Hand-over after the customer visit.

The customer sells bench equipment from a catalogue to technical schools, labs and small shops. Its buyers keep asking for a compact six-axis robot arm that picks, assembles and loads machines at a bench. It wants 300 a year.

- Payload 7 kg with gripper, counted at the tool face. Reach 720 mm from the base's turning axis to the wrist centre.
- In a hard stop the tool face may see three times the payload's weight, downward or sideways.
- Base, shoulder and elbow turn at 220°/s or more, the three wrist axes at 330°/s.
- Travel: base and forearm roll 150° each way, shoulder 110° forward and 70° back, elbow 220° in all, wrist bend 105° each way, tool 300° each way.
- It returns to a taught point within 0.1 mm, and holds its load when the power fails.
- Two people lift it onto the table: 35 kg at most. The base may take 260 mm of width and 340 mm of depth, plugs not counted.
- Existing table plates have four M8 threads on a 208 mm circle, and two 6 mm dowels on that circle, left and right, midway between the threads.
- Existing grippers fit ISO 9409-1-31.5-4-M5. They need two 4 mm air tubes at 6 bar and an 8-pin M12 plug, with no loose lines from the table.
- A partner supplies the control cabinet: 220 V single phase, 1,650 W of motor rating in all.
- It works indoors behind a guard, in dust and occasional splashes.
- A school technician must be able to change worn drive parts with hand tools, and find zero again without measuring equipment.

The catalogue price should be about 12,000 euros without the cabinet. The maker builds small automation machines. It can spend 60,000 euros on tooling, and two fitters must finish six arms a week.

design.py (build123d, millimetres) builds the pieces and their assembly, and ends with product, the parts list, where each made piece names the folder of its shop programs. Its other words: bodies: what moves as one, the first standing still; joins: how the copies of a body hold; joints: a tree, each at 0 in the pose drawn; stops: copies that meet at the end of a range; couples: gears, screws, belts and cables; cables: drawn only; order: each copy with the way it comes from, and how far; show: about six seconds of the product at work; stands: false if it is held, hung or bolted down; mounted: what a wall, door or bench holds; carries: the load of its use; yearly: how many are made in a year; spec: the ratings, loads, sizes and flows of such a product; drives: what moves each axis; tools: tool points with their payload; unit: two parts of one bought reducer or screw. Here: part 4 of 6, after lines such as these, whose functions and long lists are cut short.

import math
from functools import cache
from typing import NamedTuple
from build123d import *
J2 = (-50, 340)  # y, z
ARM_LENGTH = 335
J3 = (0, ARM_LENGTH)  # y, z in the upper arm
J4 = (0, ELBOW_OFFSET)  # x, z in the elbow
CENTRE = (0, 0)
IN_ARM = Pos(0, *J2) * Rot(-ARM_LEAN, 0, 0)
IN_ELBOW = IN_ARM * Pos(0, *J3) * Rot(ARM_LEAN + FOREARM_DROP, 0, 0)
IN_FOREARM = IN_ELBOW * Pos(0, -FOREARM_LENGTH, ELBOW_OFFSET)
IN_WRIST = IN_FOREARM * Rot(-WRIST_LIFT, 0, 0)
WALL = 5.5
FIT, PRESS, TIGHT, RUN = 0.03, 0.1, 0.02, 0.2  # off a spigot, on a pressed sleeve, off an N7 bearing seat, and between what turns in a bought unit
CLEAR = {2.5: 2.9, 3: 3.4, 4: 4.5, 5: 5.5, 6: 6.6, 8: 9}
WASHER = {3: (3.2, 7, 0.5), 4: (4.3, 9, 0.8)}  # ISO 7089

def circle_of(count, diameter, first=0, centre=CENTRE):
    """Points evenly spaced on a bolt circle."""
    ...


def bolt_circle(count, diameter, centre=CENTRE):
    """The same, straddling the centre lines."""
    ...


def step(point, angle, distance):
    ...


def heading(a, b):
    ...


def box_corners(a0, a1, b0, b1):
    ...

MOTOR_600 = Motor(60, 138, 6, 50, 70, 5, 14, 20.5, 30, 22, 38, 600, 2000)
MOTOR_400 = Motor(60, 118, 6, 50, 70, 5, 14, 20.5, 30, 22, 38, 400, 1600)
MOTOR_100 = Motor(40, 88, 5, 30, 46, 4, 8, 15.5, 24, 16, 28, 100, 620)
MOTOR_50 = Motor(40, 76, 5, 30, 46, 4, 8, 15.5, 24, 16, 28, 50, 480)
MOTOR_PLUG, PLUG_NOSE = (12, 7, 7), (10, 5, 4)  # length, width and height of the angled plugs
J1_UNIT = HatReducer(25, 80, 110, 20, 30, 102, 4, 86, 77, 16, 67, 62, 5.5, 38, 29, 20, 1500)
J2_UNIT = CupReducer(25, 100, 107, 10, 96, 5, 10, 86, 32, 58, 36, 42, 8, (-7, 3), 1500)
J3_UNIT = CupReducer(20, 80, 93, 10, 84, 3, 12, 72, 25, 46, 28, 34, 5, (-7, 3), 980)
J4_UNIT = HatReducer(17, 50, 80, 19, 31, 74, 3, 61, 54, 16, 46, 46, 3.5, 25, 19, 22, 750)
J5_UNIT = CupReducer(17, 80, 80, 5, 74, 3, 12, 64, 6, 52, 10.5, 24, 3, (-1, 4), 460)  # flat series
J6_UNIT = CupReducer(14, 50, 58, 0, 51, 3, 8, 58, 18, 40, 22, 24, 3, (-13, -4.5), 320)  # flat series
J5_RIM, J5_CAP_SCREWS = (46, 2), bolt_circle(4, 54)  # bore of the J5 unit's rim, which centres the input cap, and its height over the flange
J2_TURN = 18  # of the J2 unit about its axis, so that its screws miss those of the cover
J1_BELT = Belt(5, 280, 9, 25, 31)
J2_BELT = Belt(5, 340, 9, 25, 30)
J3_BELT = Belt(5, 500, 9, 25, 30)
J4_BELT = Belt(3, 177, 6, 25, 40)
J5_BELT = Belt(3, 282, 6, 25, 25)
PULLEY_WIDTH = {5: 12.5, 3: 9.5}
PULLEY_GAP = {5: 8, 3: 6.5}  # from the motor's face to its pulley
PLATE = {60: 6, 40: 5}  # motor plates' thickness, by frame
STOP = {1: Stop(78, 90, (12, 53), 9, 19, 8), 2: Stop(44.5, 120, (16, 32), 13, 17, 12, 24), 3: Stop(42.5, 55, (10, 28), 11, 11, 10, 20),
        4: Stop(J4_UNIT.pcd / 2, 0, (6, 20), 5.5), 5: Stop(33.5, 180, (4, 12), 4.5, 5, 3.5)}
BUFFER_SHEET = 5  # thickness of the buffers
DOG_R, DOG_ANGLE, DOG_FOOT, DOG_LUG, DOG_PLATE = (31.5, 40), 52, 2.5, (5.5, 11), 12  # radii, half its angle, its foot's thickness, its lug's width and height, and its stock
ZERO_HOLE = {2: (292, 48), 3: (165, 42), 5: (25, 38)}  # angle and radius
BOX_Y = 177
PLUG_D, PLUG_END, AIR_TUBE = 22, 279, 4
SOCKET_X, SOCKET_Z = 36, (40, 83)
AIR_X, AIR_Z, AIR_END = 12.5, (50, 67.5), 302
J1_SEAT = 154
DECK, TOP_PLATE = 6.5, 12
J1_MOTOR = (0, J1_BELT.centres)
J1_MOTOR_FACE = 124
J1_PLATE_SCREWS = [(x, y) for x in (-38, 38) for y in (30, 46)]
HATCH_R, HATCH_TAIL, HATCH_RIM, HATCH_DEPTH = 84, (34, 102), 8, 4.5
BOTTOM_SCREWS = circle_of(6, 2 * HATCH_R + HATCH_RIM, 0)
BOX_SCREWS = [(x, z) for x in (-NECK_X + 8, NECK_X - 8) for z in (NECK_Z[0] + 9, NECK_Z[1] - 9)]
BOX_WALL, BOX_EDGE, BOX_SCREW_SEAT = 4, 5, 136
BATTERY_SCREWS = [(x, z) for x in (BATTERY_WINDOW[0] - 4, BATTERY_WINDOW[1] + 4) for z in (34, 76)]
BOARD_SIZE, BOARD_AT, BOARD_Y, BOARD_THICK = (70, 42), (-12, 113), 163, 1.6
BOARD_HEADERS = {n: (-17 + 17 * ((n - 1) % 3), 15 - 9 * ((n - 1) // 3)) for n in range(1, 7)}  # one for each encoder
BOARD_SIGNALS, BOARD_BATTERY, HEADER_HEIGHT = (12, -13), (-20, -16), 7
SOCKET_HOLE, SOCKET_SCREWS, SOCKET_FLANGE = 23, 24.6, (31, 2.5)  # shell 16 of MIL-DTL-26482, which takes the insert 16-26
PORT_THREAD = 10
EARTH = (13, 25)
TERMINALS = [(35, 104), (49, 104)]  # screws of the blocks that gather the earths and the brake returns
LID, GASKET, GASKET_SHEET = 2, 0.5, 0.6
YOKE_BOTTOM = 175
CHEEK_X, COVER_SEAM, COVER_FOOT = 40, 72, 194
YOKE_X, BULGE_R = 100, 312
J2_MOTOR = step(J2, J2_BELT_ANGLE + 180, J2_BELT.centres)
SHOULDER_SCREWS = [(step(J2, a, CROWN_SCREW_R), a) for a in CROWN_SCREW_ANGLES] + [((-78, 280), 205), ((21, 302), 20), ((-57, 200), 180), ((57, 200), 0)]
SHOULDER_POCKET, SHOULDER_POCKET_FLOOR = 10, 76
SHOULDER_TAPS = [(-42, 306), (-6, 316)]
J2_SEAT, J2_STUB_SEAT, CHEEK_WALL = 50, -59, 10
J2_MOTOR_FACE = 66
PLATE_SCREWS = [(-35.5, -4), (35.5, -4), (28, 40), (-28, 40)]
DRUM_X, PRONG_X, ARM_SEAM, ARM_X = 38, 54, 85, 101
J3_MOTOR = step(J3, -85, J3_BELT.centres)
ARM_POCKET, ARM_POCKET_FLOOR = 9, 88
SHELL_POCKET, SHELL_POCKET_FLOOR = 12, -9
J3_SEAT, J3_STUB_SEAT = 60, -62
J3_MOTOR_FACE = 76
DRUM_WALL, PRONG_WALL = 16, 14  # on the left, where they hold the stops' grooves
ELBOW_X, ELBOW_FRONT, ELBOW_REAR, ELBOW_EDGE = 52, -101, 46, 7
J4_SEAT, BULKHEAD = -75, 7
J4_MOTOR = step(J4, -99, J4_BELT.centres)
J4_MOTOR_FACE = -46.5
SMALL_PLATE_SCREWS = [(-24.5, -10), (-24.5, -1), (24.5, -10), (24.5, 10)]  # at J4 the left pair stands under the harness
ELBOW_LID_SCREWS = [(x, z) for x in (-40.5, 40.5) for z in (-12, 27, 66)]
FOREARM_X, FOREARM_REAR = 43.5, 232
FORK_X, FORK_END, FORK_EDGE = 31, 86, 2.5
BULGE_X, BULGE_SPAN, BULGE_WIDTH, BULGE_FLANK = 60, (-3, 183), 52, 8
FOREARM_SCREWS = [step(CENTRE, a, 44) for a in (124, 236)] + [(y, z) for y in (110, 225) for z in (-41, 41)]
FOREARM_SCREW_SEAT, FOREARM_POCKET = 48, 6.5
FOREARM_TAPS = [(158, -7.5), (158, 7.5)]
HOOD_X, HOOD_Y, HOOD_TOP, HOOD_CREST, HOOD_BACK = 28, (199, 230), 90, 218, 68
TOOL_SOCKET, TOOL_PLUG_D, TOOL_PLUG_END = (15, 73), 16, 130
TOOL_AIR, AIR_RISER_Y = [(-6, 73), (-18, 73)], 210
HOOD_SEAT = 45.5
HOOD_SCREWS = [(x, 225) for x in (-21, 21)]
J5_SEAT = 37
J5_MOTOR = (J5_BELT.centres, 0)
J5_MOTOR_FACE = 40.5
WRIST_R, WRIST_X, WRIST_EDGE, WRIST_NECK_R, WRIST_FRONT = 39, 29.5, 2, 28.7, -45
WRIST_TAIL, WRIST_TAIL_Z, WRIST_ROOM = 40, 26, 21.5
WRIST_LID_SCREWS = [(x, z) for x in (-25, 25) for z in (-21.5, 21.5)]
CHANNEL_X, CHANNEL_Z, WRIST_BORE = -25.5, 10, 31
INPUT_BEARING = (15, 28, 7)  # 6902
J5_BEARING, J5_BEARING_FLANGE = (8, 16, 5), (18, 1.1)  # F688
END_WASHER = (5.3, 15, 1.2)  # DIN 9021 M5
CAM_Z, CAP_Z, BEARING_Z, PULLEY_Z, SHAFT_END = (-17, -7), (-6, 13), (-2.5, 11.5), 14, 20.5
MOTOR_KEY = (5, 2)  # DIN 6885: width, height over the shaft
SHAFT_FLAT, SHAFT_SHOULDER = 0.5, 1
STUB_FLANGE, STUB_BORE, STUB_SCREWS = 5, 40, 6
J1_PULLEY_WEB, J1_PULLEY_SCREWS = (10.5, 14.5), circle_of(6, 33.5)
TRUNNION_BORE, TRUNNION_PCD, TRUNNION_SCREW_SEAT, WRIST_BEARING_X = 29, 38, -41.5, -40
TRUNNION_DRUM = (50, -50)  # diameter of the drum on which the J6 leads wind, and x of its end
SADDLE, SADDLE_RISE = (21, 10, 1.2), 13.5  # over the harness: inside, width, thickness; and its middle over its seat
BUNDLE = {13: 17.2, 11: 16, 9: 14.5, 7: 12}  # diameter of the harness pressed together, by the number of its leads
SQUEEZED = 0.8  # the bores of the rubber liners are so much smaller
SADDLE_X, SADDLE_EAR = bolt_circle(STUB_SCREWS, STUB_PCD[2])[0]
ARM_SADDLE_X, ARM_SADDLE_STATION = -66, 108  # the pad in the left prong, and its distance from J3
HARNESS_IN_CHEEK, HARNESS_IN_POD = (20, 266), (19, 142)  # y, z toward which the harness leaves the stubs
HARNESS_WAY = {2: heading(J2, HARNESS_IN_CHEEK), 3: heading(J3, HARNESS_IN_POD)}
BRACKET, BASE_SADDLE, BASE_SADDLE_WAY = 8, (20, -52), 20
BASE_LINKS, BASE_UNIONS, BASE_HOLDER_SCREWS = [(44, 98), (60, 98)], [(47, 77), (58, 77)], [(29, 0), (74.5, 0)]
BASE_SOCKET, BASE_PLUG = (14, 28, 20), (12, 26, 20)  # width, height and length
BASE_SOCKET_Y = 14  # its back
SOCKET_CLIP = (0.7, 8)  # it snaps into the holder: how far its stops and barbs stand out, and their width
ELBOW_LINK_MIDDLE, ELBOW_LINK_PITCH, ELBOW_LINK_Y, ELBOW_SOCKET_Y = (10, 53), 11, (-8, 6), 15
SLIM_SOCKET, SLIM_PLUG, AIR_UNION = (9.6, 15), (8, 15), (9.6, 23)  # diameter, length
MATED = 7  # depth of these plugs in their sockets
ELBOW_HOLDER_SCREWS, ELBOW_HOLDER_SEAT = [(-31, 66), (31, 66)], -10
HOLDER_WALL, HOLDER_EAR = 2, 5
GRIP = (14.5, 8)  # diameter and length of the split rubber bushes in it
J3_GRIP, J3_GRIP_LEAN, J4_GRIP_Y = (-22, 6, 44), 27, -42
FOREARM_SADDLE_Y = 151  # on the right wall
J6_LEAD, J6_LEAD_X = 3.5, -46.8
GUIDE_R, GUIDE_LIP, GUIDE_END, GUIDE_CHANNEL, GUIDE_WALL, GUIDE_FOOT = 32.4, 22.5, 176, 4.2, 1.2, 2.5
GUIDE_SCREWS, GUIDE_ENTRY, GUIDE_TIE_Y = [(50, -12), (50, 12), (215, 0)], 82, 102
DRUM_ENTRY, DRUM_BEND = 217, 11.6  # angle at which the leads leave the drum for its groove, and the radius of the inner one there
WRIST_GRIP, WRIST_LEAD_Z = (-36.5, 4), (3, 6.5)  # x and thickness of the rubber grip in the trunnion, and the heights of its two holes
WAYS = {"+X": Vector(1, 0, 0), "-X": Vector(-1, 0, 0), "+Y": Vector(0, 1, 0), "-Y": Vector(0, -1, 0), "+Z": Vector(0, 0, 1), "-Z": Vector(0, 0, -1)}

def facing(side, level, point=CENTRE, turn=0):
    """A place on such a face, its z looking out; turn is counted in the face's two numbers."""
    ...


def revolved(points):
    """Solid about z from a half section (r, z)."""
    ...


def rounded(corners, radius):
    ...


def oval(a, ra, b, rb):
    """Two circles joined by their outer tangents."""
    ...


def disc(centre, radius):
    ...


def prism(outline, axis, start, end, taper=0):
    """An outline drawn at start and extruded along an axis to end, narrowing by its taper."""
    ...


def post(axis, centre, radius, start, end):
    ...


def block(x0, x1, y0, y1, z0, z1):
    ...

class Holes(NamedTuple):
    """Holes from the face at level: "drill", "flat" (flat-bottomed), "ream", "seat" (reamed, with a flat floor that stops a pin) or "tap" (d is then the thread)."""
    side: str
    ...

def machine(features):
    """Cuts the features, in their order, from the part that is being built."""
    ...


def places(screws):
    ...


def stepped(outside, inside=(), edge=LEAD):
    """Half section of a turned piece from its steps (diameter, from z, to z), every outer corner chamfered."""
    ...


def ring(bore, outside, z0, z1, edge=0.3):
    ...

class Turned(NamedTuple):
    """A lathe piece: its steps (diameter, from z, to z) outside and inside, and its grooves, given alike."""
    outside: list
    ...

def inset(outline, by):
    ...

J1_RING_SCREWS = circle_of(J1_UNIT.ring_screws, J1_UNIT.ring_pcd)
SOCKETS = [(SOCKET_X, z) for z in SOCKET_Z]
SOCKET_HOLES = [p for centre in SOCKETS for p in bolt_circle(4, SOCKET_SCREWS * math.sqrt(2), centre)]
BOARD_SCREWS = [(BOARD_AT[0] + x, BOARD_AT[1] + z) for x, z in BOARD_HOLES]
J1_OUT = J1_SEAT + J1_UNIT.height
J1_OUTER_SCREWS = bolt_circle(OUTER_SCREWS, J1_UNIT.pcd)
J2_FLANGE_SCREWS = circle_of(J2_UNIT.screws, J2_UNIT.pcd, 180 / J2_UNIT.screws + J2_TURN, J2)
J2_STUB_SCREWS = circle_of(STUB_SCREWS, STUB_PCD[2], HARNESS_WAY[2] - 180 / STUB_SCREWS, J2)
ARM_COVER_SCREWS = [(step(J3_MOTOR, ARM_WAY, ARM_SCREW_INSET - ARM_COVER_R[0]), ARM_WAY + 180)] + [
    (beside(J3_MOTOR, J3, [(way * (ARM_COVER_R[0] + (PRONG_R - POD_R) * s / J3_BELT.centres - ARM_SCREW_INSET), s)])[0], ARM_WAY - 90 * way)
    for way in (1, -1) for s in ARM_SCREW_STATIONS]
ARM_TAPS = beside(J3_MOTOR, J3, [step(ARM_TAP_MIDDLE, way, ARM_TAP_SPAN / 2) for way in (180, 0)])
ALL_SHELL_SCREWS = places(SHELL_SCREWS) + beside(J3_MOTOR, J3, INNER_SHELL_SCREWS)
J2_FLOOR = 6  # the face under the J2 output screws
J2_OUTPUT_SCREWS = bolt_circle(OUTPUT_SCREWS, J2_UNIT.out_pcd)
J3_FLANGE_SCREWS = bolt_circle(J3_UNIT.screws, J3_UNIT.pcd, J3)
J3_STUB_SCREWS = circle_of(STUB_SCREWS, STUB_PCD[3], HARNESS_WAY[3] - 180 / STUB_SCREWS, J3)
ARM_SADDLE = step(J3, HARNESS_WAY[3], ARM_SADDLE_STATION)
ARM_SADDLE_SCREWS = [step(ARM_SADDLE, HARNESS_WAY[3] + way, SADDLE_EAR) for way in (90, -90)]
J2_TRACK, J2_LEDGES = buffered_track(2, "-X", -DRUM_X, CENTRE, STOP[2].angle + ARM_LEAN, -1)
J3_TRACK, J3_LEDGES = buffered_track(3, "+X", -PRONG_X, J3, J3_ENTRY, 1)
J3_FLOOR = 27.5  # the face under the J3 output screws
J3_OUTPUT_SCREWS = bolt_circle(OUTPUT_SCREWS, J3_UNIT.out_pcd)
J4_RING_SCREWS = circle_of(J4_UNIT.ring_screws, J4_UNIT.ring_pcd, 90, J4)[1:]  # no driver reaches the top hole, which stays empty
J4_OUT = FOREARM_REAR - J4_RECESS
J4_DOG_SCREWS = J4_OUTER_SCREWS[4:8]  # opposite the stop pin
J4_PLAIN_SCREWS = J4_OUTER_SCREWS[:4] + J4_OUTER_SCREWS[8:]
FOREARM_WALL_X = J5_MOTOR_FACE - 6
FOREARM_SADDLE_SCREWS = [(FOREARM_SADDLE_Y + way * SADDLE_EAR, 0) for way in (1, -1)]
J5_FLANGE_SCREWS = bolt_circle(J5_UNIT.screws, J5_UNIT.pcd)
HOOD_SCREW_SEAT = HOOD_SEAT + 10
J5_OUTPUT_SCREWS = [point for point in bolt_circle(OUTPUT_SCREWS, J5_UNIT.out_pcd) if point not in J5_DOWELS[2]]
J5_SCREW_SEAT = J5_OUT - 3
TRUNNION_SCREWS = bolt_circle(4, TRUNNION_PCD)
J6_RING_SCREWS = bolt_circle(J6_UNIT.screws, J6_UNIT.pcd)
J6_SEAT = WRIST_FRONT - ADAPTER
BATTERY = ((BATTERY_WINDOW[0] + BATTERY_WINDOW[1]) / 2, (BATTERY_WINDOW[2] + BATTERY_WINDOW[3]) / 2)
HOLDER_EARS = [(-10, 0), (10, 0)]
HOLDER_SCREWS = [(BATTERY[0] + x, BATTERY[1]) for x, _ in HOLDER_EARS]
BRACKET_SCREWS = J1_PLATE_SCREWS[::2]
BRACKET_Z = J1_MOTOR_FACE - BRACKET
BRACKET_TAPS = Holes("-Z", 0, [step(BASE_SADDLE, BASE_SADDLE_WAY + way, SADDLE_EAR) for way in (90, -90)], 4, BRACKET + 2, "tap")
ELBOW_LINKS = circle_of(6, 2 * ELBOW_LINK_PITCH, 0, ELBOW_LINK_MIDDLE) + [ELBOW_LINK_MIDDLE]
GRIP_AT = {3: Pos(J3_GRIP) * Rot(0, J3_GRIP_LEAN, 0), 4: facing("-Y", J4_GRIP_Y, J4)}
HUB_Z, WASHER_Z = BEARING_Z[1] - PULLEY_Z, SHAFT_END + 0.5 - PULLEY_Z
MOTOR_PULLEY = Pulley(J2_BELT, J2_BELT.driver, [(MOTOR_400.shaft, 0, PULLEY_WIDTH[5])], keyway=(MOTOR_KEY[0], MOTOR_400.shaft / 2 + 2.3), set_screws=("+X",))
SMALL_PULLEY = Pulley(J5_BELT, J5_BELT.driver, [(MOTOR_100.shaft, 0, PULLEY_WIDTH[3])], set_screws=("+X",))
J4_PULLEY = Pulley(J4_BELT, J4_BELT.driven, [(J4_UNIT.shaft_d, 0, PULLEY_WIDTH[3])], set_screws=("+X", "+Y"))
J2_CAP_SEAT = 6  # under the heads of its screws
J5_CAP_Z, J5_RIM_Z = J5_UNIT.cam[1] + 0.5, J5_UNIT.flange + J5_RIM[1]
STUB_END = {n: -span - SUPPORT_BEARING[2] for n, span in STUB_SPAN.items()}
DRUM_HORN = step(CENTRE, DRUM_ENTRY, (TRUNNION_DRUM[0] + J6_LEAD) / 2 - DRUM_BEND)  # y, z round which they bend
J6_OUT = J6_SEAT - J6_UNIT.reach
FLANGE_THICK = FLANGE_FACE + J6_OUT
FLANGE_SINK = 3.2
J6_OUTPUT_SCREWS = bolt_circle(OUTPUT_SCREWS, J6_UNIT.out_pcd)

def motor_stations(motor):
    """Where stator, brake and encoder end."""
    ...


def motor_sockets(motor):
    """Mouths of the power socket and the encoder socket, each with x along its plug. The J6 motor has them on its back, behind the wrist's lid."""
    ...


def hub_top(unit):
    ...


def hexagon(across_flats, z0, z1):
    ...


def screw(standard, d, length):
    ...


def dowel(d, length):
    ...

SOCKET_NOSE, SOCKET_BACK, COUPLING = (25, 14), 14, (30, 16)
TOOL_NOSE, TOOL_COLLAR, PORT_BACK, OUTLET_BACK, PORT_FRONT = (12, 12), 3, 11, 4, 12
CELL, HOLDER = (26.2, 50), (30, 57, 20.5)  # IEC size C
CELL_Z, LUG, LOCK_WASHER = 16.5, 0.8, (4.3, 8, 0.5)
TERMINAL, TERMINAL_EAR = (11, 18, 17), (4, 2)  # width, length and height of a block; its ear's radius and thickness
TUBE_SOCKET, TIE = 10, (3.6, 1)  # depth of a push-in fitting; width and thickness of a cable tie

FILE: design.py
def air_fitting(thread, back):
    """Push-in fitting for 4 mm tube: a stud fitting, or in the larger thread a bulkhead union, which takes a tube at each end."""
    with BuildPart() as fitting:
        add(revolved(stepped([(thread, -back, 0), (8, 0, PORT_FRONT)], edge=0.3)))
        add(hexagon(max(thread + 2, 8.5), 0, 4))
        add(post("Z", CENTRE, 1.25, -back, PORT_FRONT), mode=Mode.SUBTRACT)
        add(post("Z", CENTRE, (AIR_TUBE - 0.1) / 2, PORT_FRONT - TUBE_SOCKET, PORT_FRONT), mode=Mode.SUBTRACT)
        if thread == PORT_THREAD:
            add(post("Z", CENTRE, (AIR_TUBE - 0.1) / 2, -back, TUBE_SOCKET - back), mode=Mode.SUBTRACT)
    return fitting.part


def air_tube(length):
    return ring(2.5, AIR_TUBE, PORT_FRONT - TUBE_SOCKET, length, 0)


def arch(r):
    return oval((0, -2 * r), r, (0, SADDLE_RISE), r) & rounded(box_corners(-SADDLE_EAR, SADDLE_EAR, 0, 40), 0)


def cable_saddle():
    """It clamps the harness, which runs along x, in its liner."""
    inside, width, thick = SADDLE
    with BuildPart() as saddle:
        with BuildSketch(Plane.YZ):
            Rectangle(2 * SADDLE_EAR + 8, thick, align=(Align.CENTER, Align.MIN))
            add(arch(inside / 2 + thick))
            add(arch(inside / 2), mode=Mode.SUBTRACT)
        extrude(amount=width / 2, both=True)
        with Locations((0, -SADDLE_EAR), (0, SADDLE_EAR)):
            Hole(CLEAR[4] / 2)
    return saddle.part


def saddle_liner(leads):
    with BuildPart() as liner:
        with BuildSketch(Plane.YZ):
            add(arch(SADDLE[0] / 2))
            add(disc((0, SADDLE_RISE), (BUNDLE[leads] - SQUEEZED) / 2), mode=Mode.SUBTRACT)
        extrude(amount=BRACKET / 2, both=True)
    return liner.part


def cable_grip():
    """Split rubber bush: it keeps the twist of J3 or J4 off the plugs in the elbow."""
    return ring(BUNDLE[7] - SQUEEZED, GRIP[0] + SQUEEZED, -GRIP[1] / 2, GRIP[1] / 2)


WRIST_LEADS = [(DRUM_HORN[0] + DRUM_BEND + k * J6_LEAD, z) for k, z in enumerate(WRIST_LEAD_Z)]


def wrist_grip():
    """Split rubber bush: it keeps any pull off the plugs in the wrist."""
    with BuildPart() as grip:
        add(revolved(stepped([(TRUNNION_BORE + 0.4, 0, WRIST_GRIP[1])], edge=0.4)))
        with Locations(WRIST_LEADS):
            Hole(J6_LEAD / 2 - SQUEEZED / 4)
    return grip.part


def cable_tie(corners, head):
    inside = rounded(corners, 0)
    with BuildPart() as tie:
        with BuildSketch():
            add(inset(inside, -TIE[1]))
            with Locations(head):
                Rectangle(4, 5)
            add(inside, mode=Mode.SUBTRACT)
        extrude(amount=TIE[0] / 2, both=True)
    return tie.part


def motor_tie(motor):
    """It straps a motor's two leads onto its brake."""
    side, flat, lead = motor.frame / 2, motor.frame / 3, (motor.frame / 5 + 1.2, motor.frame / 2 + 3.8)
    half = [(flat, -side), (side, -flat), (side, flat), lead]
    return cable_tie(half + [(-x, y) for x, y in reversed(half)], (side + 2, 0))


def guide_tie():
    """It straps the dead end of the J6 leads to the guide's wall."""
    low, high, left = -GUIDE_R - GUIDE_WALL, -TRUNNION_DRUM[0] / 2, J6_LEAD_X - J6_LEAD / 2
    return cable_tie([(left, low), (-FOREARM_X, low), (-FOREARM_X, -GUIDE_R), (left + J6_LEAD, high), (left, high)], (2 - FOREARM_X, low + 2))


def link_socket(outside, plug_section, length):
    """An in-line socket, its back on z = 0."""
    with BuildPart() as socket:
        add(prism(outside, "Z", 0, length))
        add(prism(plug_section, "Z", length - MATED, length), mode=Mode.SUBTRACT)
    return socket.part


def link_plug(section, length):
    """Its plug, the nose on z = 0."""
    with BuildPart() as piece:
        add(prism(inset(section, -TIGHT / 2), "Z", 0, length))
        chamfer(piece.edges().group_by(Axis.Z)[0], 0.3)
    return piece.part


def oblong(width, height, *_):
    return rounded(box_corners(-width / 2, width / 2, -height / 2, height / 2), 0)


def base_socket():
    (out, width), side = SOCKET_CLIP, BASE_SOCKET[0] / 2
    back, front = BASE_SOCKET_Y - BRACKET / 2, BASE_SOCKET_Y + BRACKET / 2 + RUN
    with BuildPart() as socket:
        add(prism(rounded(box_corners(side, side + out, back - 2, back), 0), "Y", -width / 2, width / 2))
        add(prism(rounded([(side, front), (side + out, front), (side, BASE_SOCKET[2])], 0), "Y", -width / 2, width / 2))
        mirror(about=Plane.YZ)
        add(link_socket(oblong(*BASE_SOCKET), oblong(*BASE_PLUG), BASE_SOCKET[2]))
    return socket.part


def base_plug():
    return link_plug(oblong(*BASE_PLUG), BASE_PLUG[2])


def slim_socket():
    return link_socket(disc(CENTRE, SLIM_SOCKET[0] / 2), disc(CENTRE, SLIM_PLUG[0] / 2), SLIM_SOCKET[1])


def slim_plug():
    return link_plug(disc(CENTRE, SLIM_PLUG[0] / 2), SLIM_PLUG[1])


def air_union():
    """Straight push-in union for two 4 mm tubes."""
    (d, length), bore = AIR_UNION, AIR_TUBE - 0.1
    return Turned([(d, 0, length)], [(bore, 0, TUBE_SOCKET), (2.5, TUBE_SOCKET, length - TUBE_SOCKET), (bore, length - TUBE_SOCKET, length)], edge=0.3).solid()


def terminal_block():
    """Eight push-in ways on one bar."""
    (width, length, height), (r, thick) = TERMINAL, TERMINAL_EAR
    with BuildPart() as terminal:
        add(block(-width / 2, width / 2, r, r + length, 0, height))
        add(prism(oval(CENTRE, r, (0, r + 1), r), "Z", 0, thick))
        Hole(CLEAR[3] / 2)
        with Locations((0, r + length / 2, height)):
            with GridLocations(5, 4, 2, 4):
                Hole(1.25, 10)
    return terminal.part


def earth_lug():
    with BuildPart() as lug:
        with BuildSketch():
            add(oval(CENTRE, 4, (-6, 0), 2))
            Circle(LOCK_WASHER[0] / 2, mode=Mode.SUBTRACT)
        extrude(amount=LUG)
        add(post("X", (0, 2), 2, -6, -13))
    return lug.part


HOLDER_TAPS = Holes("-Z", 0, HOLDER_EARS, 3, 5, "flat")


def battery_holder():
    width, length, height = HOLDER
    with BuildPart() as holder:
        add(block(-width / 2, width / 2, -length / 2, length / 2, 0, height))
        add(post("Y", (0, CELL_Z), CELL[0] / 2, -CELL[1] / 2, CELL[1] / 2), mode=Mode.SUBTRACT)
        machine([HOLDER_TAPS])
    return holder.part


def cell():
    return revolved(stepped([(CELL[0], 0, CELL[1] - 1.2), (7, CELL[1] - 1.2, CELL[1])], edge=0.4))


# ================================================================ where the drives and screws stand
HERE = Location()
FLIP = Rot(180, 0, 0)


def along_belt(motor, reducer):
    return heading(motor, reducer) - 90


# Each motor's face, with y along its belt except at J4, and each reducer's seat
DRIVE = {
    1: facing("+Z", J1_MOTOR_FACE, J1_MOTOR, along_belt(J1_MOTOR, CENTRE)),
    2: facing("+X", J2_MOTOR_FACE, J2_MOTOR, along_belt(J2_MOTOR, J2)),
    3: IN_ARM * facing("+X", J3_MOTOR_FACE, J3_MOTOR, along_belt(J3_MOTOR, J3)),
    4: IN_ELBOW * facing("-Y", J4_MOTOR_FACE, J4_MOTOR),
    5: IN_FOREARM * facing("+X", J5_MOTOR_FACE, J5_MOTOR, along_belt(J5_MOTOR, CENTRE)),
    6: IN_WRIST * facing("-Y", WRIST_FRONT),
}
SEAT = {
    1: facing("+Z", J1_SEAT),
    2: facing("+X", J2_SEAT, J2, J2_TURN),
    3: IN_ARM * facing("+X", J3_SEAT, J3),
    4: IN_ELBOW * facing("-Y", J4_SEAT, J4),
    5: IN_FOREARM * facing("+X", J5_SEAT),
    6: IN_WRIST * facing("+Y", J6_SEAT, CENTRE, 90),
}
MOTOR = {1: MOTOR_400, 2: MOTOR_600, 3: MOTOR_400, 4: MOTOR_100, 5: MOTOR_100, 6: MOTOR_50}
UNIT = {1: J1_UNIT, 2: J2_UNIT, 3: J3_UNIT, 4: J4_UNIT, 5: J5_UNIT, 6: J6_UNIT}
BELT = {1: J1_BELT, 2: J2_BELT, 3: J3_BELT, 4: J4_BELT, 5: J5_BELT}
MOTOR_AT = {n: DRIVE[n] * Rot(0, 0, turn) for n, turn in {1: 0, 2: 0, 3: 180, 4: 0, 5: 180, 6: 90}.items()}  # sockets toward free room
OUTPUT = {2: IN_ARM * facing("+X", J2_SEAT), 3: IN_ELBOW * facing("+X", J3_SEAT), 5: IN_WRIST * facing("+X", J5_SEAT)}
INPUT = {n: SEAT[n] * Pos(0, 0, UNIT[n].flange) for n in (2, 3)}
STUB_AT = {2: facing("-X", J2_STUB_SEAT, J2, HARNESS_WAY[2]), 3: IN_ARM * facing("-X", J3_STUB_SEAT, J3, HARNESS_WAY[3])}
STUB_TIPS = [at * Pos(0, 0, STUB_END[n]) for n, at in STUB_AT.items()]
PLUG_AT = {n: [MOTOR_AT[n] * mouth for mouth in motor_sockets(motor)] for n, motor in MOTOR.items()}
# At J1 and J4 the flanges stand toward motor and reducer, so that the belt slides in with the motor
BLIND_BELTS = (1, 4)
MOTOR_PULLEY_AT = {n: MOTOR_AT[n] * Pos(0, 0, PULLEY_GAP[belt.pitch]) * (HERE if n in BLIND_BELTS else Pos(0, 0, PULLEY_WIDTH[belt.pitch]) * FLIP) for n, belt in BELT.items()}
PULLEY_AT = {1: SEAT[1] * Pos(0, 0, J1_PULLEY_WEB[0] - J1_UNIT.tail) * FLIP, 4: SEAT[4] * Pos(0, 0, PULLEY_WIDTH[3] - J4_UNIT.tail) * FLIP * Rot(0, 0, -90),
             5: SEAT[5] * Pos(0, 0, J5_MOTOR_FACE - J5_SEAT + PULLEY_GAP[3])}
BELT_AT = {n: DRIVE[n] * Pos(0, 0, PULLEY_GAP[belt.pitch] + PULLEY_WIDTH[belt.pitch] / 2) * Rot(0, 0, along_belt(J4_MOTOR, J4) * (n == 4)) for n, belt in BELT.items()}
BRACKET_AT = Pos(0, 0, BRACKET_Z)
# The harness runs along the -x of each saddle: in the yoke, the upper arm, the base and the forearm
SADDLES = [STUB_AT[2] * Pos(SADDLE_X, 0, STUB_FLANGE), IN_ARM * facing("-X", ARM_SADDLE_X, ARM_SADDLE, HARNESS_WAY[3]), BRACKET_AT * facing("-Z", 0, BASE_SADDLE, BASE_SADDLE_WAY),
           IN_FOREARM * facing("-X", FOREARM_WALL_X, (FOREARM_SADDLE_Y, 0), 90)]
# The backs of the in-line sockets and unions, and how far their plugs stand from them
BASE_LINK_AT = [facing("-Y", BASE_SOCKET_Y, point) for point in BASE_LINKS + BASE_UNIONS]
ELBOW_LINK_AT = {point: IN_ELBOW * facing("-Y", ELBOW_SOCKET_Y, point) for point in ELBOW_LINKS}
BASE_PLUGGED, SLIM_PLUGGED = Pos(0, 0, BASE_SOCKET[2] - MATED), Pos(0, 0, SLIM_SOCKET[1] - MATED)
TIE_AT = MOTOR_AT[4] * Pos(0, 0, motor_stations(MOTOR[4])[1] + 10)
# Each stop pin from its free end, the buffers on their ledges, and the plugs in the zero holes
STOP_AT = {
    1: facing("+Z", YOKE_BOTTOM - STOP[1].out, STOP[1].at()),
    2: facing("-X", STOP[2].out - CHEEK_X, STOP[2].at(J2)),
    3: IN_ELBOW * facing("+X", -ELBOW_X - STOP[3].out, STOP[3].at()),
    4: IN_ELBOW * facing("+Y", J4_SEAT - STOP[4].out, STOP[4].at(J4)),
    5: IN_FOREARM * facing("-X", STOP[5].out - FORK_X, STOP[5].at()),
}
DOG_AT = IN_FOREARM * facing("+Y", J4_OUT + J4_UNIT.outer, CENTRE, STOP[4].angle + 180)
BUFFERS = {n: [IN_ARM * facing("-X", x + BUFFER_SHEET, low.centre, low.angles[0]), IN_ARM * facing("+X", x, high.centre, high.angles[1])]
           for n, (low, high), x in ((2, J2_LEDGES, -DRUM_X), (3, J3_LEDGES, -PRONG_X - BUFFER_SHEET))}
ZERO_PLUGS = [frame * facing("-X", x, step(centre, *ZERO_HOLE[n]))
              for n, frame, x, centre in ((2, HERE, -CHEEK_X - CHEEK_WALL, J2), (3, IN_ARM, -PRONG_X - PRONG_WALL, J3), (5, IN_FOREARM, -FORK_X - WALL, CENTRE))]
J5_BEARINGS = [SEAT[5] * Pos(0, 0, hub_top(J5_UNIT)) * FLIP, SEAT[5] * Pos(0, 0, J5_CAP_Z)]
FLANGE_AT = IN_WRIST * facing("-Y", J6_OUT)
HOLDER_AT = facing("-Y", BOX_Y + GASKET, BATTERY)
BOARD_FRAME = facing("-Y", BOARD_Y, BOARD_AT)
TOOL_SOCKET_AT = IN_FOREARM * facing("-Y", HOOD_Y[0], TOOL_SOCKET)
INPUT_BEARINGS = [at * Pos(0, 0, BEARING_Z[0] + k * INPUT_BEARING[2]) for at in INPUT.values() for k in (0, 1)]
FOREARM_SIDES = [IN_FOREARM, IN_FOREARM * Rot(0, 180, 0)]
LID_OUT, SQUEEZE = GASKET + LID, (GASKET_SHEET - GASKET) / 2
PLUG_START = BOX_Y + SOCKET_FLANGE[1] + 2


class Screws(NamedTuple):
    """Screws of one size, and the places of the faces on which they bear."""
    standard: str
    d: float
    length: float
    places: list

    def copies(self):
        return [place * screw(self.standard, self.d, self.length) for place in self.places]


def seats(frame, side, level, points):
    return [frame * facing(side, level, point) for point in points]


def caps(d, length, *where):
    return Screws("ISO4762", d, length, seats(*where))


def buttons(d, length, *where):
    return Screws("ISO7380", d, length, seats(*where))


def dowels(frame, side, level, pins):
    d, length, points = pins
    return [at * Pos(0, 0, -length / 2) * dowel(d, length) for at in seats(frame, side, level, points)]


def blanks(d, frame, taps):
    """Set screws that close the tapped holes (x, point) of a right and a left cover until a cable clip needs them."""
    return Screws("ISO4026", d, d, [frame * facing(side, way * (x - 0.4), point) for side, way in (("+X", 1), ("-X", -1)) for x, point in taps])


def set_screws(length, at, pulley, bears_on):
    return Screws("ISO4026", 3, length, [at * facing(side, bears_on + length, (0, pulley.set_screw_z)) for side in pulley.set_screws])


# The faces under the washers of the motor plates
PLATE_WASHERS = {
    1: seats(HERE, "-Z", J1_MOTOR_FACE, J1_PLATE_SCREWS[1::2]),
    2: seats(DRIVE[2], "+Z", PLATE[60], PLATE_SCREWS),
    3: seats(DRIVE[3], "+Z", PLATE[60], PLATE_SCREWS),
    4: seats(DRIVE[4], "-Z", 0, SMALL_PLATE_SCREWS),
    5: seats(DRIVE[5], "+Z", PLATE[40], SMALL_PLATE_SCREWS),
}
PLATE_SCREW = {1: (4, 14), 2: (4, 14), 3: (4, 14), 4: (3, 12), 5: (3, 12)}
END_WASHERS = {n: [INPUT[n] * facing("-Z", CAM_Z[0]), INPUT[n] * facing("+Z", PULLEY_Z + WASHER_Z)] for n in (2, 3)}
ON_KEY, ON_FLAT = MOTOR_400.shaft / 2 + MOTOR_KEY[1], MOTOR_100.shaft / 2 - SHAFT_FLAT

SCREWS = {
    "Bottom lid screw": buttons(3, 8, HERE, "-Z", HATCH_DEPTH - LID_OUT, BOTTOM_SCREWS),
    "Box screw": caps(4, 25, HERE, "+Y", BOX_SCREW_SEAT, BOX_SCREWS),
    "Socket screw": buttons(3, 6, HERE, "+Y", BOX_Y + SOCKET_FLANGE[1], SOCKET_HOLES),
    "Battery lid screw": buttons(3, 6, HERE, "+Y", BOX_Y + LID_OUT, BATTERY_SCREWS),
    "Holder screw": buttons(3, 6, HERE, "+Y", BOX_Y + LID_OUT, HOLDER_SCREWS),
    "Board screw": buttons(3, 8, HERE, "-Y", BOARD_Y - BOARD_THICK, BOARD_SCREWS),
    "Terminal screw": buttons(3, 8, HERE, "-Y", BOARD_Y - TERMINAL_EAR[1], TERMINALS),
    "Earth screw": caps(4, 8, HERE, "-Y", BOARD_Y - LUG - LOCK_WASHER[2], [EARTH]),
    "Bracket screw": caps(4, 20, BRACKET_AT, "-Z", 0, BRACKET_SCREWS),
    "J1 saddle screw": caps(4, 8, BRACKET_AT, "-Z", -SADDLE[2], BRACKET_TAPS.points),
    "Base holder screw": buttons(3, 12, BRACKET_AT, "-Z", -HOLDER_EAR, BASE_HOLDER_SCREWS),
    "J1 ring screw": caps(4, 16, HERE, "-Z", J1_SEAT - DECK, J1_RING_SCREWS),
    "J1 output screw": caps(4, 30, HERE, "-Z", J1_OUT - J1_UNIT.outer, J1_OUTER_SCREWS),
    "J1 pulley screw": caps(2.5, 10, PULLEY_AT[1], "+Z", J1_PULLEY_WEB[1], J1_PULLEY_SCREWS),
    "J2 flange screw": caps(J2_UNIT.screw, 25, HERE, "+X", J2_SEAT + J2_UNIT.flange + J2_CAP_SEAT, J2_FLANGE_SCREWS),
    "J2 output screw": caps(J2_UNIT.out_screw, 20, IN_ARM, "-X", J2_FLOOR, J2_OUTPUT_SCREWS),
    "J2 stub screw": caps(4, 12, HERE, "-X", J2_STUB_SEAT - STUB_FLANGE, J2_STUB_SCREWS[2:]),
    "J2 saddle screw": caps(4, 14, HERE, "-X", J2_STUB_SEAT - STUB_FLANGE - SADDLE[2], J2_STUB_SCREWS[:2]),
    "Right shoulder screw": caps(3, 10, HERE, "+X", SHOULDER_POCKET_FLOOR, places(SHOULDER_SCREWS)),
    "Left shoulder screw": caps(3, 10, HERE, "-X", -SHOULDER_POCKET_FLOOR, places(SHOULDER_SCREWS)),
    "Shell screw": caps(5, 20, IN_ARM, "-X", SHELL_POCKET_FLOOR, ALL_SHELL_SCREWS),
    "J3 flange screw": caps(3, 18, IN_ARM, "+X", J3_SEAT + J3_UNIT.flange + J3_UNIT.screw, J3_FLANGE_SCREWS),
    "J3 output screw": caps(5, 12, IN_ELBOW, "-X", J3_FLOOR, J3_OUTPUT_SCREWS),
    "J3 stub screw": caps(4, 12, IN_ARM, "-X", J3_STUB_SEAT - STUB_FLANGE, J3_STUB_SCREWS),
    "J3 saddle screw": caps(4, 8, IN_ARM, "-X", ARM_SADDLE_X - SADDLE[2], ARM_SADDLE_SCREWS),

    "Right arm cover screw": caps(3, 10, IN_ARM, "+X", ARM_POCKET_FLOOR, places(ARM_COVER_SCREWS)),
    "Left arm cover screw": caps(3, 10, IN_ARM, "-X", -ARM_POCKET_FLOOR, places(ARM_COVER_SCREWS)),
    "J4 ring screw": caps(3, 12, IN_ELBOW, "+Y", J4_SEAT + BULKHEAD, J4_RING_SCREWS),
    "J4 output screw": caps(3, 25, IN_FOREARM, "+Y", J4_OUT + J4_UNIT.outer, J4_PLAIN_SCREWS),
    "J4 stop screw": caps(3, 30, IN_FOREARM, "+Y", J4_OUT + J4_UNIT.outer + DOG_FOOT, J4_DOG_SCREWS),
    "J4 saddle screw": caps(4, 8, IN_FOREARM, "-X", FOREARM_WALL_X - SADDLE[2], FOREARM_SADDLE_SCREWS),
    "Elbow holder screw": buttons(3, 12, IN_ELBOW, "+Y", ELBOW_HOLDER_SEAT + HOLDER_EAR, ELBOW_HOLDER_SCREWS),
    "Elbow lid screw": buttons(3, 8, IN_ELBOW, "+Y", ELBOW_REAR + LID_OUT, ELBOW_LID_SCREWS),
    "J5 flange screw": caps(3, 10, IN_FOREARM, "+X", J5_SEAT + J5_UNIT.flange, J5_FLANGE_SCREWS),
    "J5 cap screw": buttons(3, 8, J5_BEARINGS[1], "+Z", J5_BEARING[2], J5_CAP_SCREWS),
    "J5 output screw": caps(3, 10, IN_WRIST, "-X", J5_SCREW_SEAT, J5_OUTPUT_SCREWS),
    "Trunnion screw": caps(3, 20, IN_WRIST, "-X", TRUNNION_SCREW_SEAT, TRUNNION_SCREWS),
    "Guide screw": buttons(3, 8, IN_FOREARM, "-X", -FOREARM_X - GUIDE_FOOT, GUIDE_SCREWS),
    "Right forearm screw": caps(3, 10, IN_FOREARM, "+X", FOREARM_SCREW_SEAT, FOREARM_SCREWS),
    "Left forearm screw": caps(3, 10, IN_FOREARM, "-X", -FOREARM_SCREW_SEAT, FOREARM_SCREWS),
    "Shoulder blank": blanks(4, HERE, [(YOKE_X + 0.5 - BULGE_R + math.sqrt(BULGE_R ** 2 - y ** 2), (y, z)) for y, z in SHOULDER_TAPS]),
    "Arm blank": blanks(3, IN_ARM, [(ARM_X, point) for point in ARM_TAPS]),
    "Forearm blank": blanks(3, IN_FOREARM, [(BULGE_X, point) for point in FOREARM_TAPS]),
    "Hood screw": caps(3, 16, IN_FOREARM, "+Z", HOOD_SCREW_SEAT, HOOD_SCREWS),
    "J6 ring screw": caps(3, 30, IN_WRIST, "-Y", J6_SEAT - J6_UNIT.body, J6_RING_SCREWS),
    "J6 end screw": caps(3, 10, SEAT[6], "-Z", J6_UNIT.cam[0], [CENTRE]),
    "Flange screw": caps(3, 10, FLANGE_AT, "+Z", FLANGE_THICK - FLANGE_SINK, J6_OUTPUT_SCREWS),
    "Wrist lid screw": buttons(3, 8, IN_WRIST, "+Y", WRIST_TAIL + LID_OUT, WRIST_LID_SCREWS),
    "J4 input set screw": set_screws(4, PULLEY_AT[4], J4_PULLEY, J4_UNIT.shaft_d / 2 - SHAFT_FLAT),
    "J5 input set screw": set_screws(5, PULLEY_AT[5], SMALL_PULLEY, ON_FLAT),
    **{f"J{n} motor screw": caps(m.screw, 2 * m.flange, DRIVE[n], "-Z", -m.flange, bolt_circle(4, m.pcd)) for n, m in MOTOR.items()},
    **{f"J{n} plate screw": Screws("ISO4762", d, length, [at * Pos(0, 0, WASHER[d][2]) for at in PLATE_WASHERS[n]]) for n, (d, length) in PLATE_SCREW.items()},
    **{f"J{n} end screw": Screws("ISO7380", 5, 10, [at * Pos(0, 0, END_WASHER[2]) for at in END_WASHERS[n]]) for n in (2, 3)},
    **{f"J{n} set screw": set_screws(6, MOTOR_PULLEY_AT[n], MOTOR_PULLEY, ON_KEY) for n in (1, 2, 3)},
    **{f"J{n} set screw": set_screws(5, MOTOR_PULLEY_AT[n], SMALL_PULLEY, ON_FLAT) for n in (4, 5)},
}


# ================================================================ harness
BEND = 3.2  # radius of a single cable's bends, in diameters
FRAMES = {"base": HERE, "yoke": HERE, "upper arm": IN_ARM, "elbow": IN_ELBOW, "forearm": IN_FOREARM, "wrist": IN_WRIST}


def point_in(frame, *xyz):
    return (frame * Pos(*xyz)).position


def bent(corners):
    """Stations (body, point, direction) along a run of corners (body, point, bend radius): the ends, and start, middle and end of each bend."""
    stations = [(corners[0][0], corners[0][1], (corners[1][1] - corners[0][1]).normalized())]
    for (_, before, _), (body, here, radius), (_, after, _) in zip(corners, corners[1:], corners[2:]):
        into, out = (here - before).normalized(), (after - here).normalized()
        half = math.radians(into.get_angle(out)) / 2
        back, sag = radius * math.tan(half), radius / math.cos(half) - radius
        middle = [(body, here + (out - into).normalized() * sag, (into + out).normalized())] if half > 0.35 else []
        stations += [(body, here - into * back, into), *middle, (body, here + out * back, out)] if half > 0.001 else []
    return stations + [(corners[-1][0], corners[-1][1], (corners[-1][1] - corners[-2][1]).normalized())]


def course(body, *corners):
    """Corners (x, y, z, bend radius) in a body's frame."""
    return [(body, point_in(FRAMES[body], *xyz), radius) for *xyz, radius in corners]


def run(body, d, *corners):
    return course(body, *[(*xyz, BEND * d) for xyz in corners])


def arc(body, centre, r, start, end):
    """Stations of a J6 lead round a centre (y, z), in the plane of its guide."""
    count = math.ceil(abs(end - start) / 45)
    turn = lambda angle: point_in(FRAMES[body], 0, *step(CENTRE, angle + math.copysign(90, end - start), 1)) - FRAMES[body].position
    return [(body, point_in(FRAMES[body], J6_LEAD_X, *step(centre, angle, r)), turn(angle)) for angle in [start + (end - start) * k / count for k in range(count + 1)]]


def on_saddle(body, at, along=-SADDLE[1] / 2, radius=0):
    """A corner on the middle line of a saddle; at its far edge, unless told otherwise."""
    return body, point_in(at, along, 0, SADDLE_RISE), radius


def in_grip(n, along):
    return "elbow", point_in(IN_ELBOW * GRIP_AT[n], 0, 0, along), 0


# The middle of each bundle, from clamp to clamp. The leads are made for torsion, are laid untwisted at the middle of each range, and wear a braided sleeve that is not drawn
# Arm harness: round a loop in the base and up through J1 to the yoke's saddle; through the J2 stub to the arm's saddle; in a flat spiral into the J3 stub, and up to its grip.
# Forearm harness: from its grip through J4, and round a coil to the forearm's saddle.
# Free between the clamps: J1 568 (twist +-300 degrees a metre), J2 324 (+-316), J3 395 (+-318), J4 482 (+-353)
IN_CHEEK, IN_PRONG = J2_STUB_SEAT - STUB_FLANGE - SADDLE_RISE, ARM_SADDLE_X - SADDLE_RISE  # x
CLAMPS = [on_saddle("yoke", SADDLES[0]), on_saddle("upper arm", SADDLES[1])]
SPIRAL, SPIRAL_BEND = [(-82, 33, -24), (-82, 19, 28), (-87, -20, 34), (-78, -37, -49), (-87, 18, -43), (-85, 12, -3)], 22.5  # x, and y, z from J3
SPIRAL_END = step((J3_GRIP[0], J3_GRIP[2]), 270 - J3_GRIP_LEAN, 46)  # x, z in the elbow
COIL_X, COIL_Z, COIL_Y, COIL_BEND = (-30, FOREARM_WALL_X - SADDLE_RISE), 30, (181, 178, 175, 171, 165, 158, FOREARM_SADDLE_Y), 24
THROUGH_J3 = bent([CLAMPS[1], on_saddle("upper arm", SADDLES[1], -20, 40), *course("upper arm", *[(x, y, ARM_LENGTH + z, SPIRAL_BEND) for x, y, z in SPIRAL]),
                   *course("elbow", (SPIRAL_END[0], J3_GRIP[1], SPIRAL_END[1], SPIRAL_BEND)), in_grip(3, GRIP[1] / 2)])
J4_BRANCH = [body for body, _, _ in THROUGH_J3].index("elbow") - 1  # the station at which the leads of J4 leave
ARM_TRUNK = [
    bent([on_saddle("base", SADDLES[2], SADDLE[1] / 2), on_saddle("base", SADDLES[2], -40, 35), *course("base", (-62, -30, 92, 30), (-62, 0, 34, 30), (0, 0, 34, 30)),
          *course("yoke", (0, 0, 214, 25), (-23, 41, 213, 25), (-65, 41, 213, 25), (IN_CHEEK, *HARNESS_IN_CHEEK, 40)), CLAMPS[0]]),
    bent([CLAMPS[0], *course("yoke", (IN_CHEEK, *J2, 27)), *course("upper arm", (-12.5, 0, 0, 25), (-10, 19, 82, 30), (IN_PRONG, *HARNESS_IN_POD, 30)), CLAMPS[1]]),
    THROUGH_J3[:J4_BRANCH + 1], THROUGH_J3[J4_BRANCH:],
]
COIL = [(x, y, way * COIL_Z, COIL_BEND) for (x, way), y in zip(2 * [(COIL_X[0], -1), (COIL_X[0], 1), (COIL_X[1], 1), (COIL_X[1], -1)], COIL_Y)]
FOREARM_TRUNK = [bent([in_grip(4, -GRIP[1] / 2), *course("forearm", (0, 214, 0, 20), (25, 186, 27, 19.5), (26, 183, -COIL_Z, 19.5), *COIL), on_saddle("forearm", SADDLES[3])])]
# Places of the leads in a bundle, by their number
LAY = {13: circle_of(9, BUNDLE[13] - 4) + circle_of(4, 5.7, 45), 11: circle_of(8, BUNDLE[11] - 4) + circle_of(3, 4.7),
       9: circle_of(8, BUNDLE[9] - 4) + [CENTRE], 7: circle_of(6, BUNDLE[7] - 4) + [CENTRE]}


def carried(stations, across):
    """A direction across a run at each of its stations, carried back from the last without twist."""
    ways = [across]
    for (_, _, way), (_, _, later) in zip(stations[-2::-1], stations[::-1]):
        ways.insert(0, ways[0].rotate(Axis((0, 0, 0), later.cross(way)), later.get_angle(way)) if later.get_angle(way) > 0.01 else ways[0])
    return ways


def laid(trunk, leads, across):
    """Each stretch of a trunk with its directions across, and the places of its leads at its end."""
    ways = iter(carried([station for stretch in trunk for station in stretch], across))
    return [(stretch, [next(ways) for _ in stretch], LAY[count]) for stretch, count in zip(trunk, leads)]


ARM_HARNESS = laid(ARM_TRUNK, (13, 11, 9, 7), point_in(IN_ELBOW, 0, 1, 0) - IN_ELBOW.position)
FOREARM_HARNESS = laid(FOREARM_TRUNK, (7,), WAYS["+X"])


def strand(harness, d, slots):
    """One lead's stations in a bundle. It has a slot for each stretch that it runs along, and drifts from one to the next."""
    spots, stations = [Vector(lay[slot]) * (1 - max(d - 4, 0) / 12) for (_, _, lay), slot in zip(harness, slots)], []
    for (stretch, sideways, _), start, end in zip(harness, spots[:1] + spots, spots):
        gaps = [(b[1] - a[1]).length for a, b in zip(stretch, stretch[1:])]
        for k in range(bool(stations), len(stretch)):
            (body, point, way), place = stretch[k], start + (end - start) * min(1, 1.25 * sum(gaps[:k]) / sum(gaps))
            stations.append((body, point + sideways[k] * place.X + way.cross(sideways[k]) * place.Y, way))
    return stations


def cable(d, finish, stations):
    return {"d": d, "finish": finish, "through": [[body, list(point), list(way)] for body, point, way in stations]}


def bundled(harness, d, head, back, slots, onward, tail):
    """From its plug into a bundle, along it, and on along the corners of its tail; back and onward reach to the corners next to the bundle."""
    middle = strand(harness, d, slots)
    (first, foot, into), (last, end, out) = middle[0], middle[-1]
    return bent([*head, (first, foot - into * back, BEND * d), (first, foot, 0)])[:-1] + middle + bent([(last, end, 0), (tail[0][0], end + out * onward, BEND * d), *tail])[1:]


def from_socket(socket, angle, reach=14):
    x, z = step(socket, angle, 7)
    return [(x, BOX_Y - SOCKET_BACK, z), (x, BOX_Y - SOCKET_BACK - reach, z)]


def from_board(place, reach=14):
    return [tuple(point_in(BOARD_FRAME, *place, BOARD_THICK + HEADER_HEIGHT + more)) for more in (0, reach)]


def from_inlet(k):
    return [(AIR_X, BOX_Y - PORT_BACK - more, AIR_Z[k]) for more in (-TUBE_SOCKET, 14)]


def from_terminal(k, column, row, reach=12):
    x, z = TERMINALS[k]
    return [(x + 2.5 * column, BOARD_Y - TERMINAL[2] - more, z + TERMINAL_EAR[0] + 3 + 4 * row) for more in (0, reach)]


# Where the leads enter the base's connectors (x, z): five of motors, five of encoders and that of the tool, and the air tubes
BASE_WAYS = ([(BASE_LINKS[1][0], BASE_LINKS[1][1] + z) for z in (10, 5.5, 1, -4, -9.5)] + [(BASE_LINKS[0][0] + x, BASE_LINKS[0][1] + z) for z in (9, 0, -9) for x in (-2.5, 2.5)]
             + BASE_UNIONS)


def box_lead(d, finish, source, way, beside_motor):
    """From its source in the box, past the J1 motor and clear of its screws, to its socket in the base."""
    (x, z), (aside, rise) = BASE_WAYS[way], beside_motor
    end = BASE_SOCKET_Y - TUBE_SOCKET * (finish == AIR)
    return cable(d, finish, bent(run("base", d, *source, (aside, 108, rise), (aside, 62, rise), (max(x, 44), 30, z), (x, BASE_SOCKET_Y + 5, z), (x, end, z))))


def arm_lead(d, finish, way, slots, onward, tail):
    """From its plug in the base along the arm's bundle."""
    x, z = BASE_WAYS[way]
    mouth = BASE_SOCKET_Y - (AIR_UNION[1] if finish == AIR else BASE_SOCKET[2] + BASE_PLUG[2] - MATED)
    return cable(d, finish, bundled(ARM_HARNESS, d, run("base", d, (x, mouth + TUBE_SOCKET * (finish == AIR), z), (x, -32, z)), 14, slots, onward, tail))


def into_elbow(finish, link, rise, rear):
    """From the J3 grip back past rise (x, z), and round into a socket or a union from behind."""
    (x, z), (up_x, up_z) = ELBOW_LINKS[link], rise
    return run("elbow", 4, (up_x, rear - 18, up_z), (up_x, rear, up_z), (x, rear, z), (x, ELBOW_SOCKET_Y - TUBE_SOCKET * (finish == AIR), z))


def forearm_lead(d, finish, link, onward, tail):
    """Stations from its plug in the elbow along the forearm's bundle, in which the leads lie as their plugs do."""
    (x, z), mouth = ELBOW_LINKS[link], ELBOW_LINK_Y[0]
    return bundled(FOREARM_HARNESS, d, run("elbow", d, (x, mouth + TUBE_SOCKET * (finish == AIR), z), (x, mouth - 8, z)), 8, [link], onward, tail)


def into_plug(n, k, d, reach):
    """The last corner and the end of a power lead (0) or an encoder lead (1); reach is counted along the plug, and its sign tells the end."""
    body = list(FRAMES)[n - 1]
    return [(body, point_in(PLUG_AT[n][k], math.copysign(MOTOR_PLUG[0] / 2, reach) + more, 0, MOTOR_PLUG[2] / 2), BEND * d) for more in (reach, 0)]


def under_tie(k):
    """Up beside the J4 motor, and back along its top."""
    x, y = (TIE_AT * motor_sockets(MOTOR[4])[k]).position.X, -27 - 7 * k
    z = J4_MOTOR[1] + MOTOR[4].frame / 2 + 2
    return run("elbow", 4, (-36.5, y, z + 1), (x + 3, y, z + 4), (x, 10, z), (x, 18.5, z)) + into_plug(4, k, 4, 2)


def into_hood(x, rise_x, z):
    """Back along the floor under the coil, and up the bulkhead to its fitting."""
    mouth = HOOD_SEAT - PORT_FRONT
    return run("forearm", 4, (28, RISER_Y, z), (rise_x, RISER_Y, z), (rise_x, RISER_Y, 8), (x, AIR_RISER_Y, mouth - 6), (x, AIR_RISER_Y, mouth + TUBE_SOCKET))


def j6_lead(k, finish, link):
    """Under the J5 motor into the guide, round a loop that rolls with J5 at over 7.5 diameters' radius, onto the drum, through the grip and along the J6 motor."""
    d, (y, z), inside = J6_LEAD, WRIST_LEADS[k], CHANNEL_X + 3
    r, entry, loop = (TRUNNION_DRUM[0] + d) / 2 + k * d, GUIDE_ENTRY + 5, (140 + 4 * k, 0)
    to_tie = run("forearm", d, (-22, 122, -r), (-22, entry, -r), (J6_LEAD_X, entry, -r), (J6_LEAD_X, GUIDE_TIE_Y, -r))
    groove = arc("wrist", DRUM_HORN, DRUM_BEND + k * d, DRUM_ENTRY, 360)
    to_plug = bent([groove[-1], *run("wrist", d, (J6_LEAD_X, y, z), (inside, y, z)), *into_plug(6, k, d, -inside - 3)])[1:]
    return cable(d, finish, forearm_lead(d, finish, link, r - SADDLE[1] / 2, to_tie) + arc("forearm", loop, r, -90, 90) + arc("forearm", CENTRE, r, 90, 180) + groove + to_plug)


POWER, SIGNAL, TOOL, AIR, GROUND, RETURN = "#e07a1f rubber", "#2e8b57 rubber", "black rubber", "#3a7bd5 plastic", "#b8c400 rubber", "#1f3f8f rubber"
# Each lead that goes on to the forearm, by its place in the elbow's holder: its way in the base, its slots in the bundle, and its loop behind the holder
ELBOW_LEADS = [(SIGNAL, 9, (8, 7, 7, 5), 14, (-4, 62), 36), (POWER, 0, (5, 5, 5, 3), 20, (-9, 72), 30), (POWER, 2, (12, 6, 6, 4), 21, (-21, 70), 41),
               (SIGNAL, 6, (2, 2, 2, 2), 11, (-24, 67), 39), (TOOL, 10, (1, 1, 1, 1), 7, (-18, 61), 35), (AIR, 12, (9, 8, 0, 0), 9, (-9, 65), 42), (AIR, 11, (11, 10, 8, 6), 11, (-16, 64), 34)]
RISER_Y = AIR_RISER_Y + 3  # where the tool's leads climb the forearm's bulkhead
POWER_SOCKET, SIGNAL_SOCKET = SOCKETS

# Supply, all from the controller's cabinet, which has the fuses, through the two plugs; the plugs' cables are left off, simplified:
# - motor rail, 200 V three-phase from six servo drives, limited to what the reducers bear: J1 2.5 A (6.6 peak), J2 3.4 A (5), J3 1.9 A (2.9),
#   J4 0.9 A (2.7), J5 0.9 A (1.5), J6 0.5 A (1.3); 18 contacts of the lower plug, then one orange ETFE cable to each motor, 6 x 0.5 mm2 for J1 to J3 and 6 x 0.25 mm2 for J4 to J6
#   (J6 beyond the elbow: 6 x 0.14 mm2). All but those of J1 pass the base's power connector, 30 of its 40 contacts; those of J5 and J6 also a slim one each in the elbow
# - brake rail, 24 V 1.7 A, one switched output of each drive: 6 contacts, and a core of each orange cable; the six returns meet in the blue block, and leave by 1 contact
# - protective earth: 1 leading contact, to the green and yellow block; from there a lead to the box's own screw, and a core of each orange cable to the motor's frame,
#   whose bare plate earths the link. That makes 26 contacts. The six returns, and the six earths, are drawn as one sleeve from the jackets' ends
# - encoder rail, 5 V 0.6 A, and one RS-485 pair to each drive: upper plug, battery board, then one green cable to each encoder
# - backup rail, 3.6 V 0.4 mA, from the cell through a resistor and a diode on the board: two cores of each green cable;
#   the cell holds 2.4 years of that, and is changed once a year with the controller on
# - tool rail, 24 V 1 A, and six signals: upper plug, black cable to the hood's socket; two blue air tubes, 6 bar, beside it
# - the green and black cables pass the base's signal connector, 38 of its 40 contacts, and the blue tubes its two unions; what goes on to the forearm is plugged again in the elbow
# The arm works behind a guard. The stop button and the guard switch act in the cabinet on two channels: they cut the drives' torque and the brake rail, so the springs close the brakes.
CABLES = [
    cable(5, POWER, bent(run("base", 5, *from_socket(POWER_SOCKET, 270), (48, 36, 41)) + into_plug(1, 0, 5, 19))),
    cable(4, SIGNAL, bent(run("base", 4, *from_board(BOARD_HEADERS[1]), (-46, 104, 80), (-46, 36, 39)) + into_plug(1, 1, 4, 16))),
    # From the box to the base's connectors
    *[box_lead(d, POWER, from_socket(POWER_SOCKET, angle), way, (50, 86 - 6 * way)) for way, (d, angle) in enumerate(((4, 90), (4, 30), (4, 150), (5, 330), (5, 210)))],
    *[box_lead(4, SIGNAL, from_board(BOARD_HEADERS[n]), 5 + k, (44 + 5 * (k % 2), 111 - 7 * (k // 2))) for k, n in enumerate((2, 5, 3, 4, 6))],
    box_lead(4, TOOL, from_socket(SIGNAL_SOCKET, 270), 10, (44, 90)),
    *[box_lead(AIR_TUBE, AIR, from_inlet(k), 11 + k, (44, 56 + 8 * k)) for k in (0, 1)],
    # The arm harness
    arm_lead(5, POWER, 4, [7], 23, run("yoke", 5, (-81, -84, 310)) + into_plug(2, 0, 5, -20)),
    arm_lead(4, SIGNAL, 5, [6], 18, run("yoke", 4, (-80, -72, 305)) + into_plug(2, 1, 4, -16)),
    arm_lead(5, POWER, 3, [0, 0], 18, run("upper arm", 5, (-61, 47, 251), (-75, 38, 185)) + into_plug(3, 0, 5, -32)),
    arm_lead(4, SIGNAL, 7, [4, 4], 20, run("upper arm", 4, (-78, -25, 247), (-72, -20, 190)) + into_plug(3, 1, 4, -34)),
    arm_lead(4, POWER, 1, [3, 3, 3], 33, under_tie(0)),
    arm_lead(4, SIGNAL, 8, [10, 9, 4], 35, under_tie(1)),
    *[arm_lead(4, finish, way, slots, onward, into_elbow(finish, link, *loop)) for link, (finish, way, slots, onward, *loop) in enumerate(ELBOW_LEADS)],
    # The forearm harness
    cable(4, POWER, forearm_lead(4, POWER, 1, 14, run("forearm", 4, (2, 131, -19)) + into_plug(5, 0, 4, 10))),
    cable(4, SIGNAL, forearm_lead(4, SIGNAL, 3, 14, run("forearm", 4, (-9, 137, -21)) + into_plug(5, 1, 4, 10))),
    j6_lead(0, POWER, 2), j6_lead(1, SIGNAL, 0),
    cable(4, TOOL, forearm_lead(4, TOOL, 4, 30, run("forearm", 4, (27, RISER_Y, -29), (24, RISER_Y, 8), (TOOL_SOCKET[0], RISER_Y, HOOD_SEAT)) + course(
        "forearm", (TOOL_SOCKET[0], 218.2, TOOL_SOCKET[1], 12.6), (TOOL_SOCKET[0], HOOD_Y[0] + OUTLET_BACK, TOOL_SOCKET[1], 0)))),
    cable(AIR_TUBE, AIR, forearm_lead(AIR_TUBE, AIR, 5, 27, into_hood(TOOL_AIR[0][0], -14, -32))),
    cable(AIR_TUBE, AIR, forearm_lead(AIR_TUBE, AIR, 6, 31, into_hood(TOOL_AIR[1][0], -19, -36.5))),
    # Within the box
    cable(4, SIGNAL, bent(run("base", 4, *from_socket(SIGNAL_SOCKET, 90, 25), *from_board(BOARD_SIGNALS, 16.4)[::-1]))),
    *[cable(d, finish, bent(run("base", d, (x, BOX_Y - SOCKET_BACK, POWER_SOCKET[1] + rise), (x, BOX_Y - SOCKET_BACK - 17 - reach, POWER_SOCKET[1] + rise), *from_terminal(k, column, row, reach)[::-1])))
      for k, finish, x in ((0, GROUND, SOCKET_X - 2), (1, RETURN, SOCKET_X + 2)) for d, rise, column, row, reach in ((2, -2, -1, 0, 8), (3.5, 2, 1, 2, 13))],
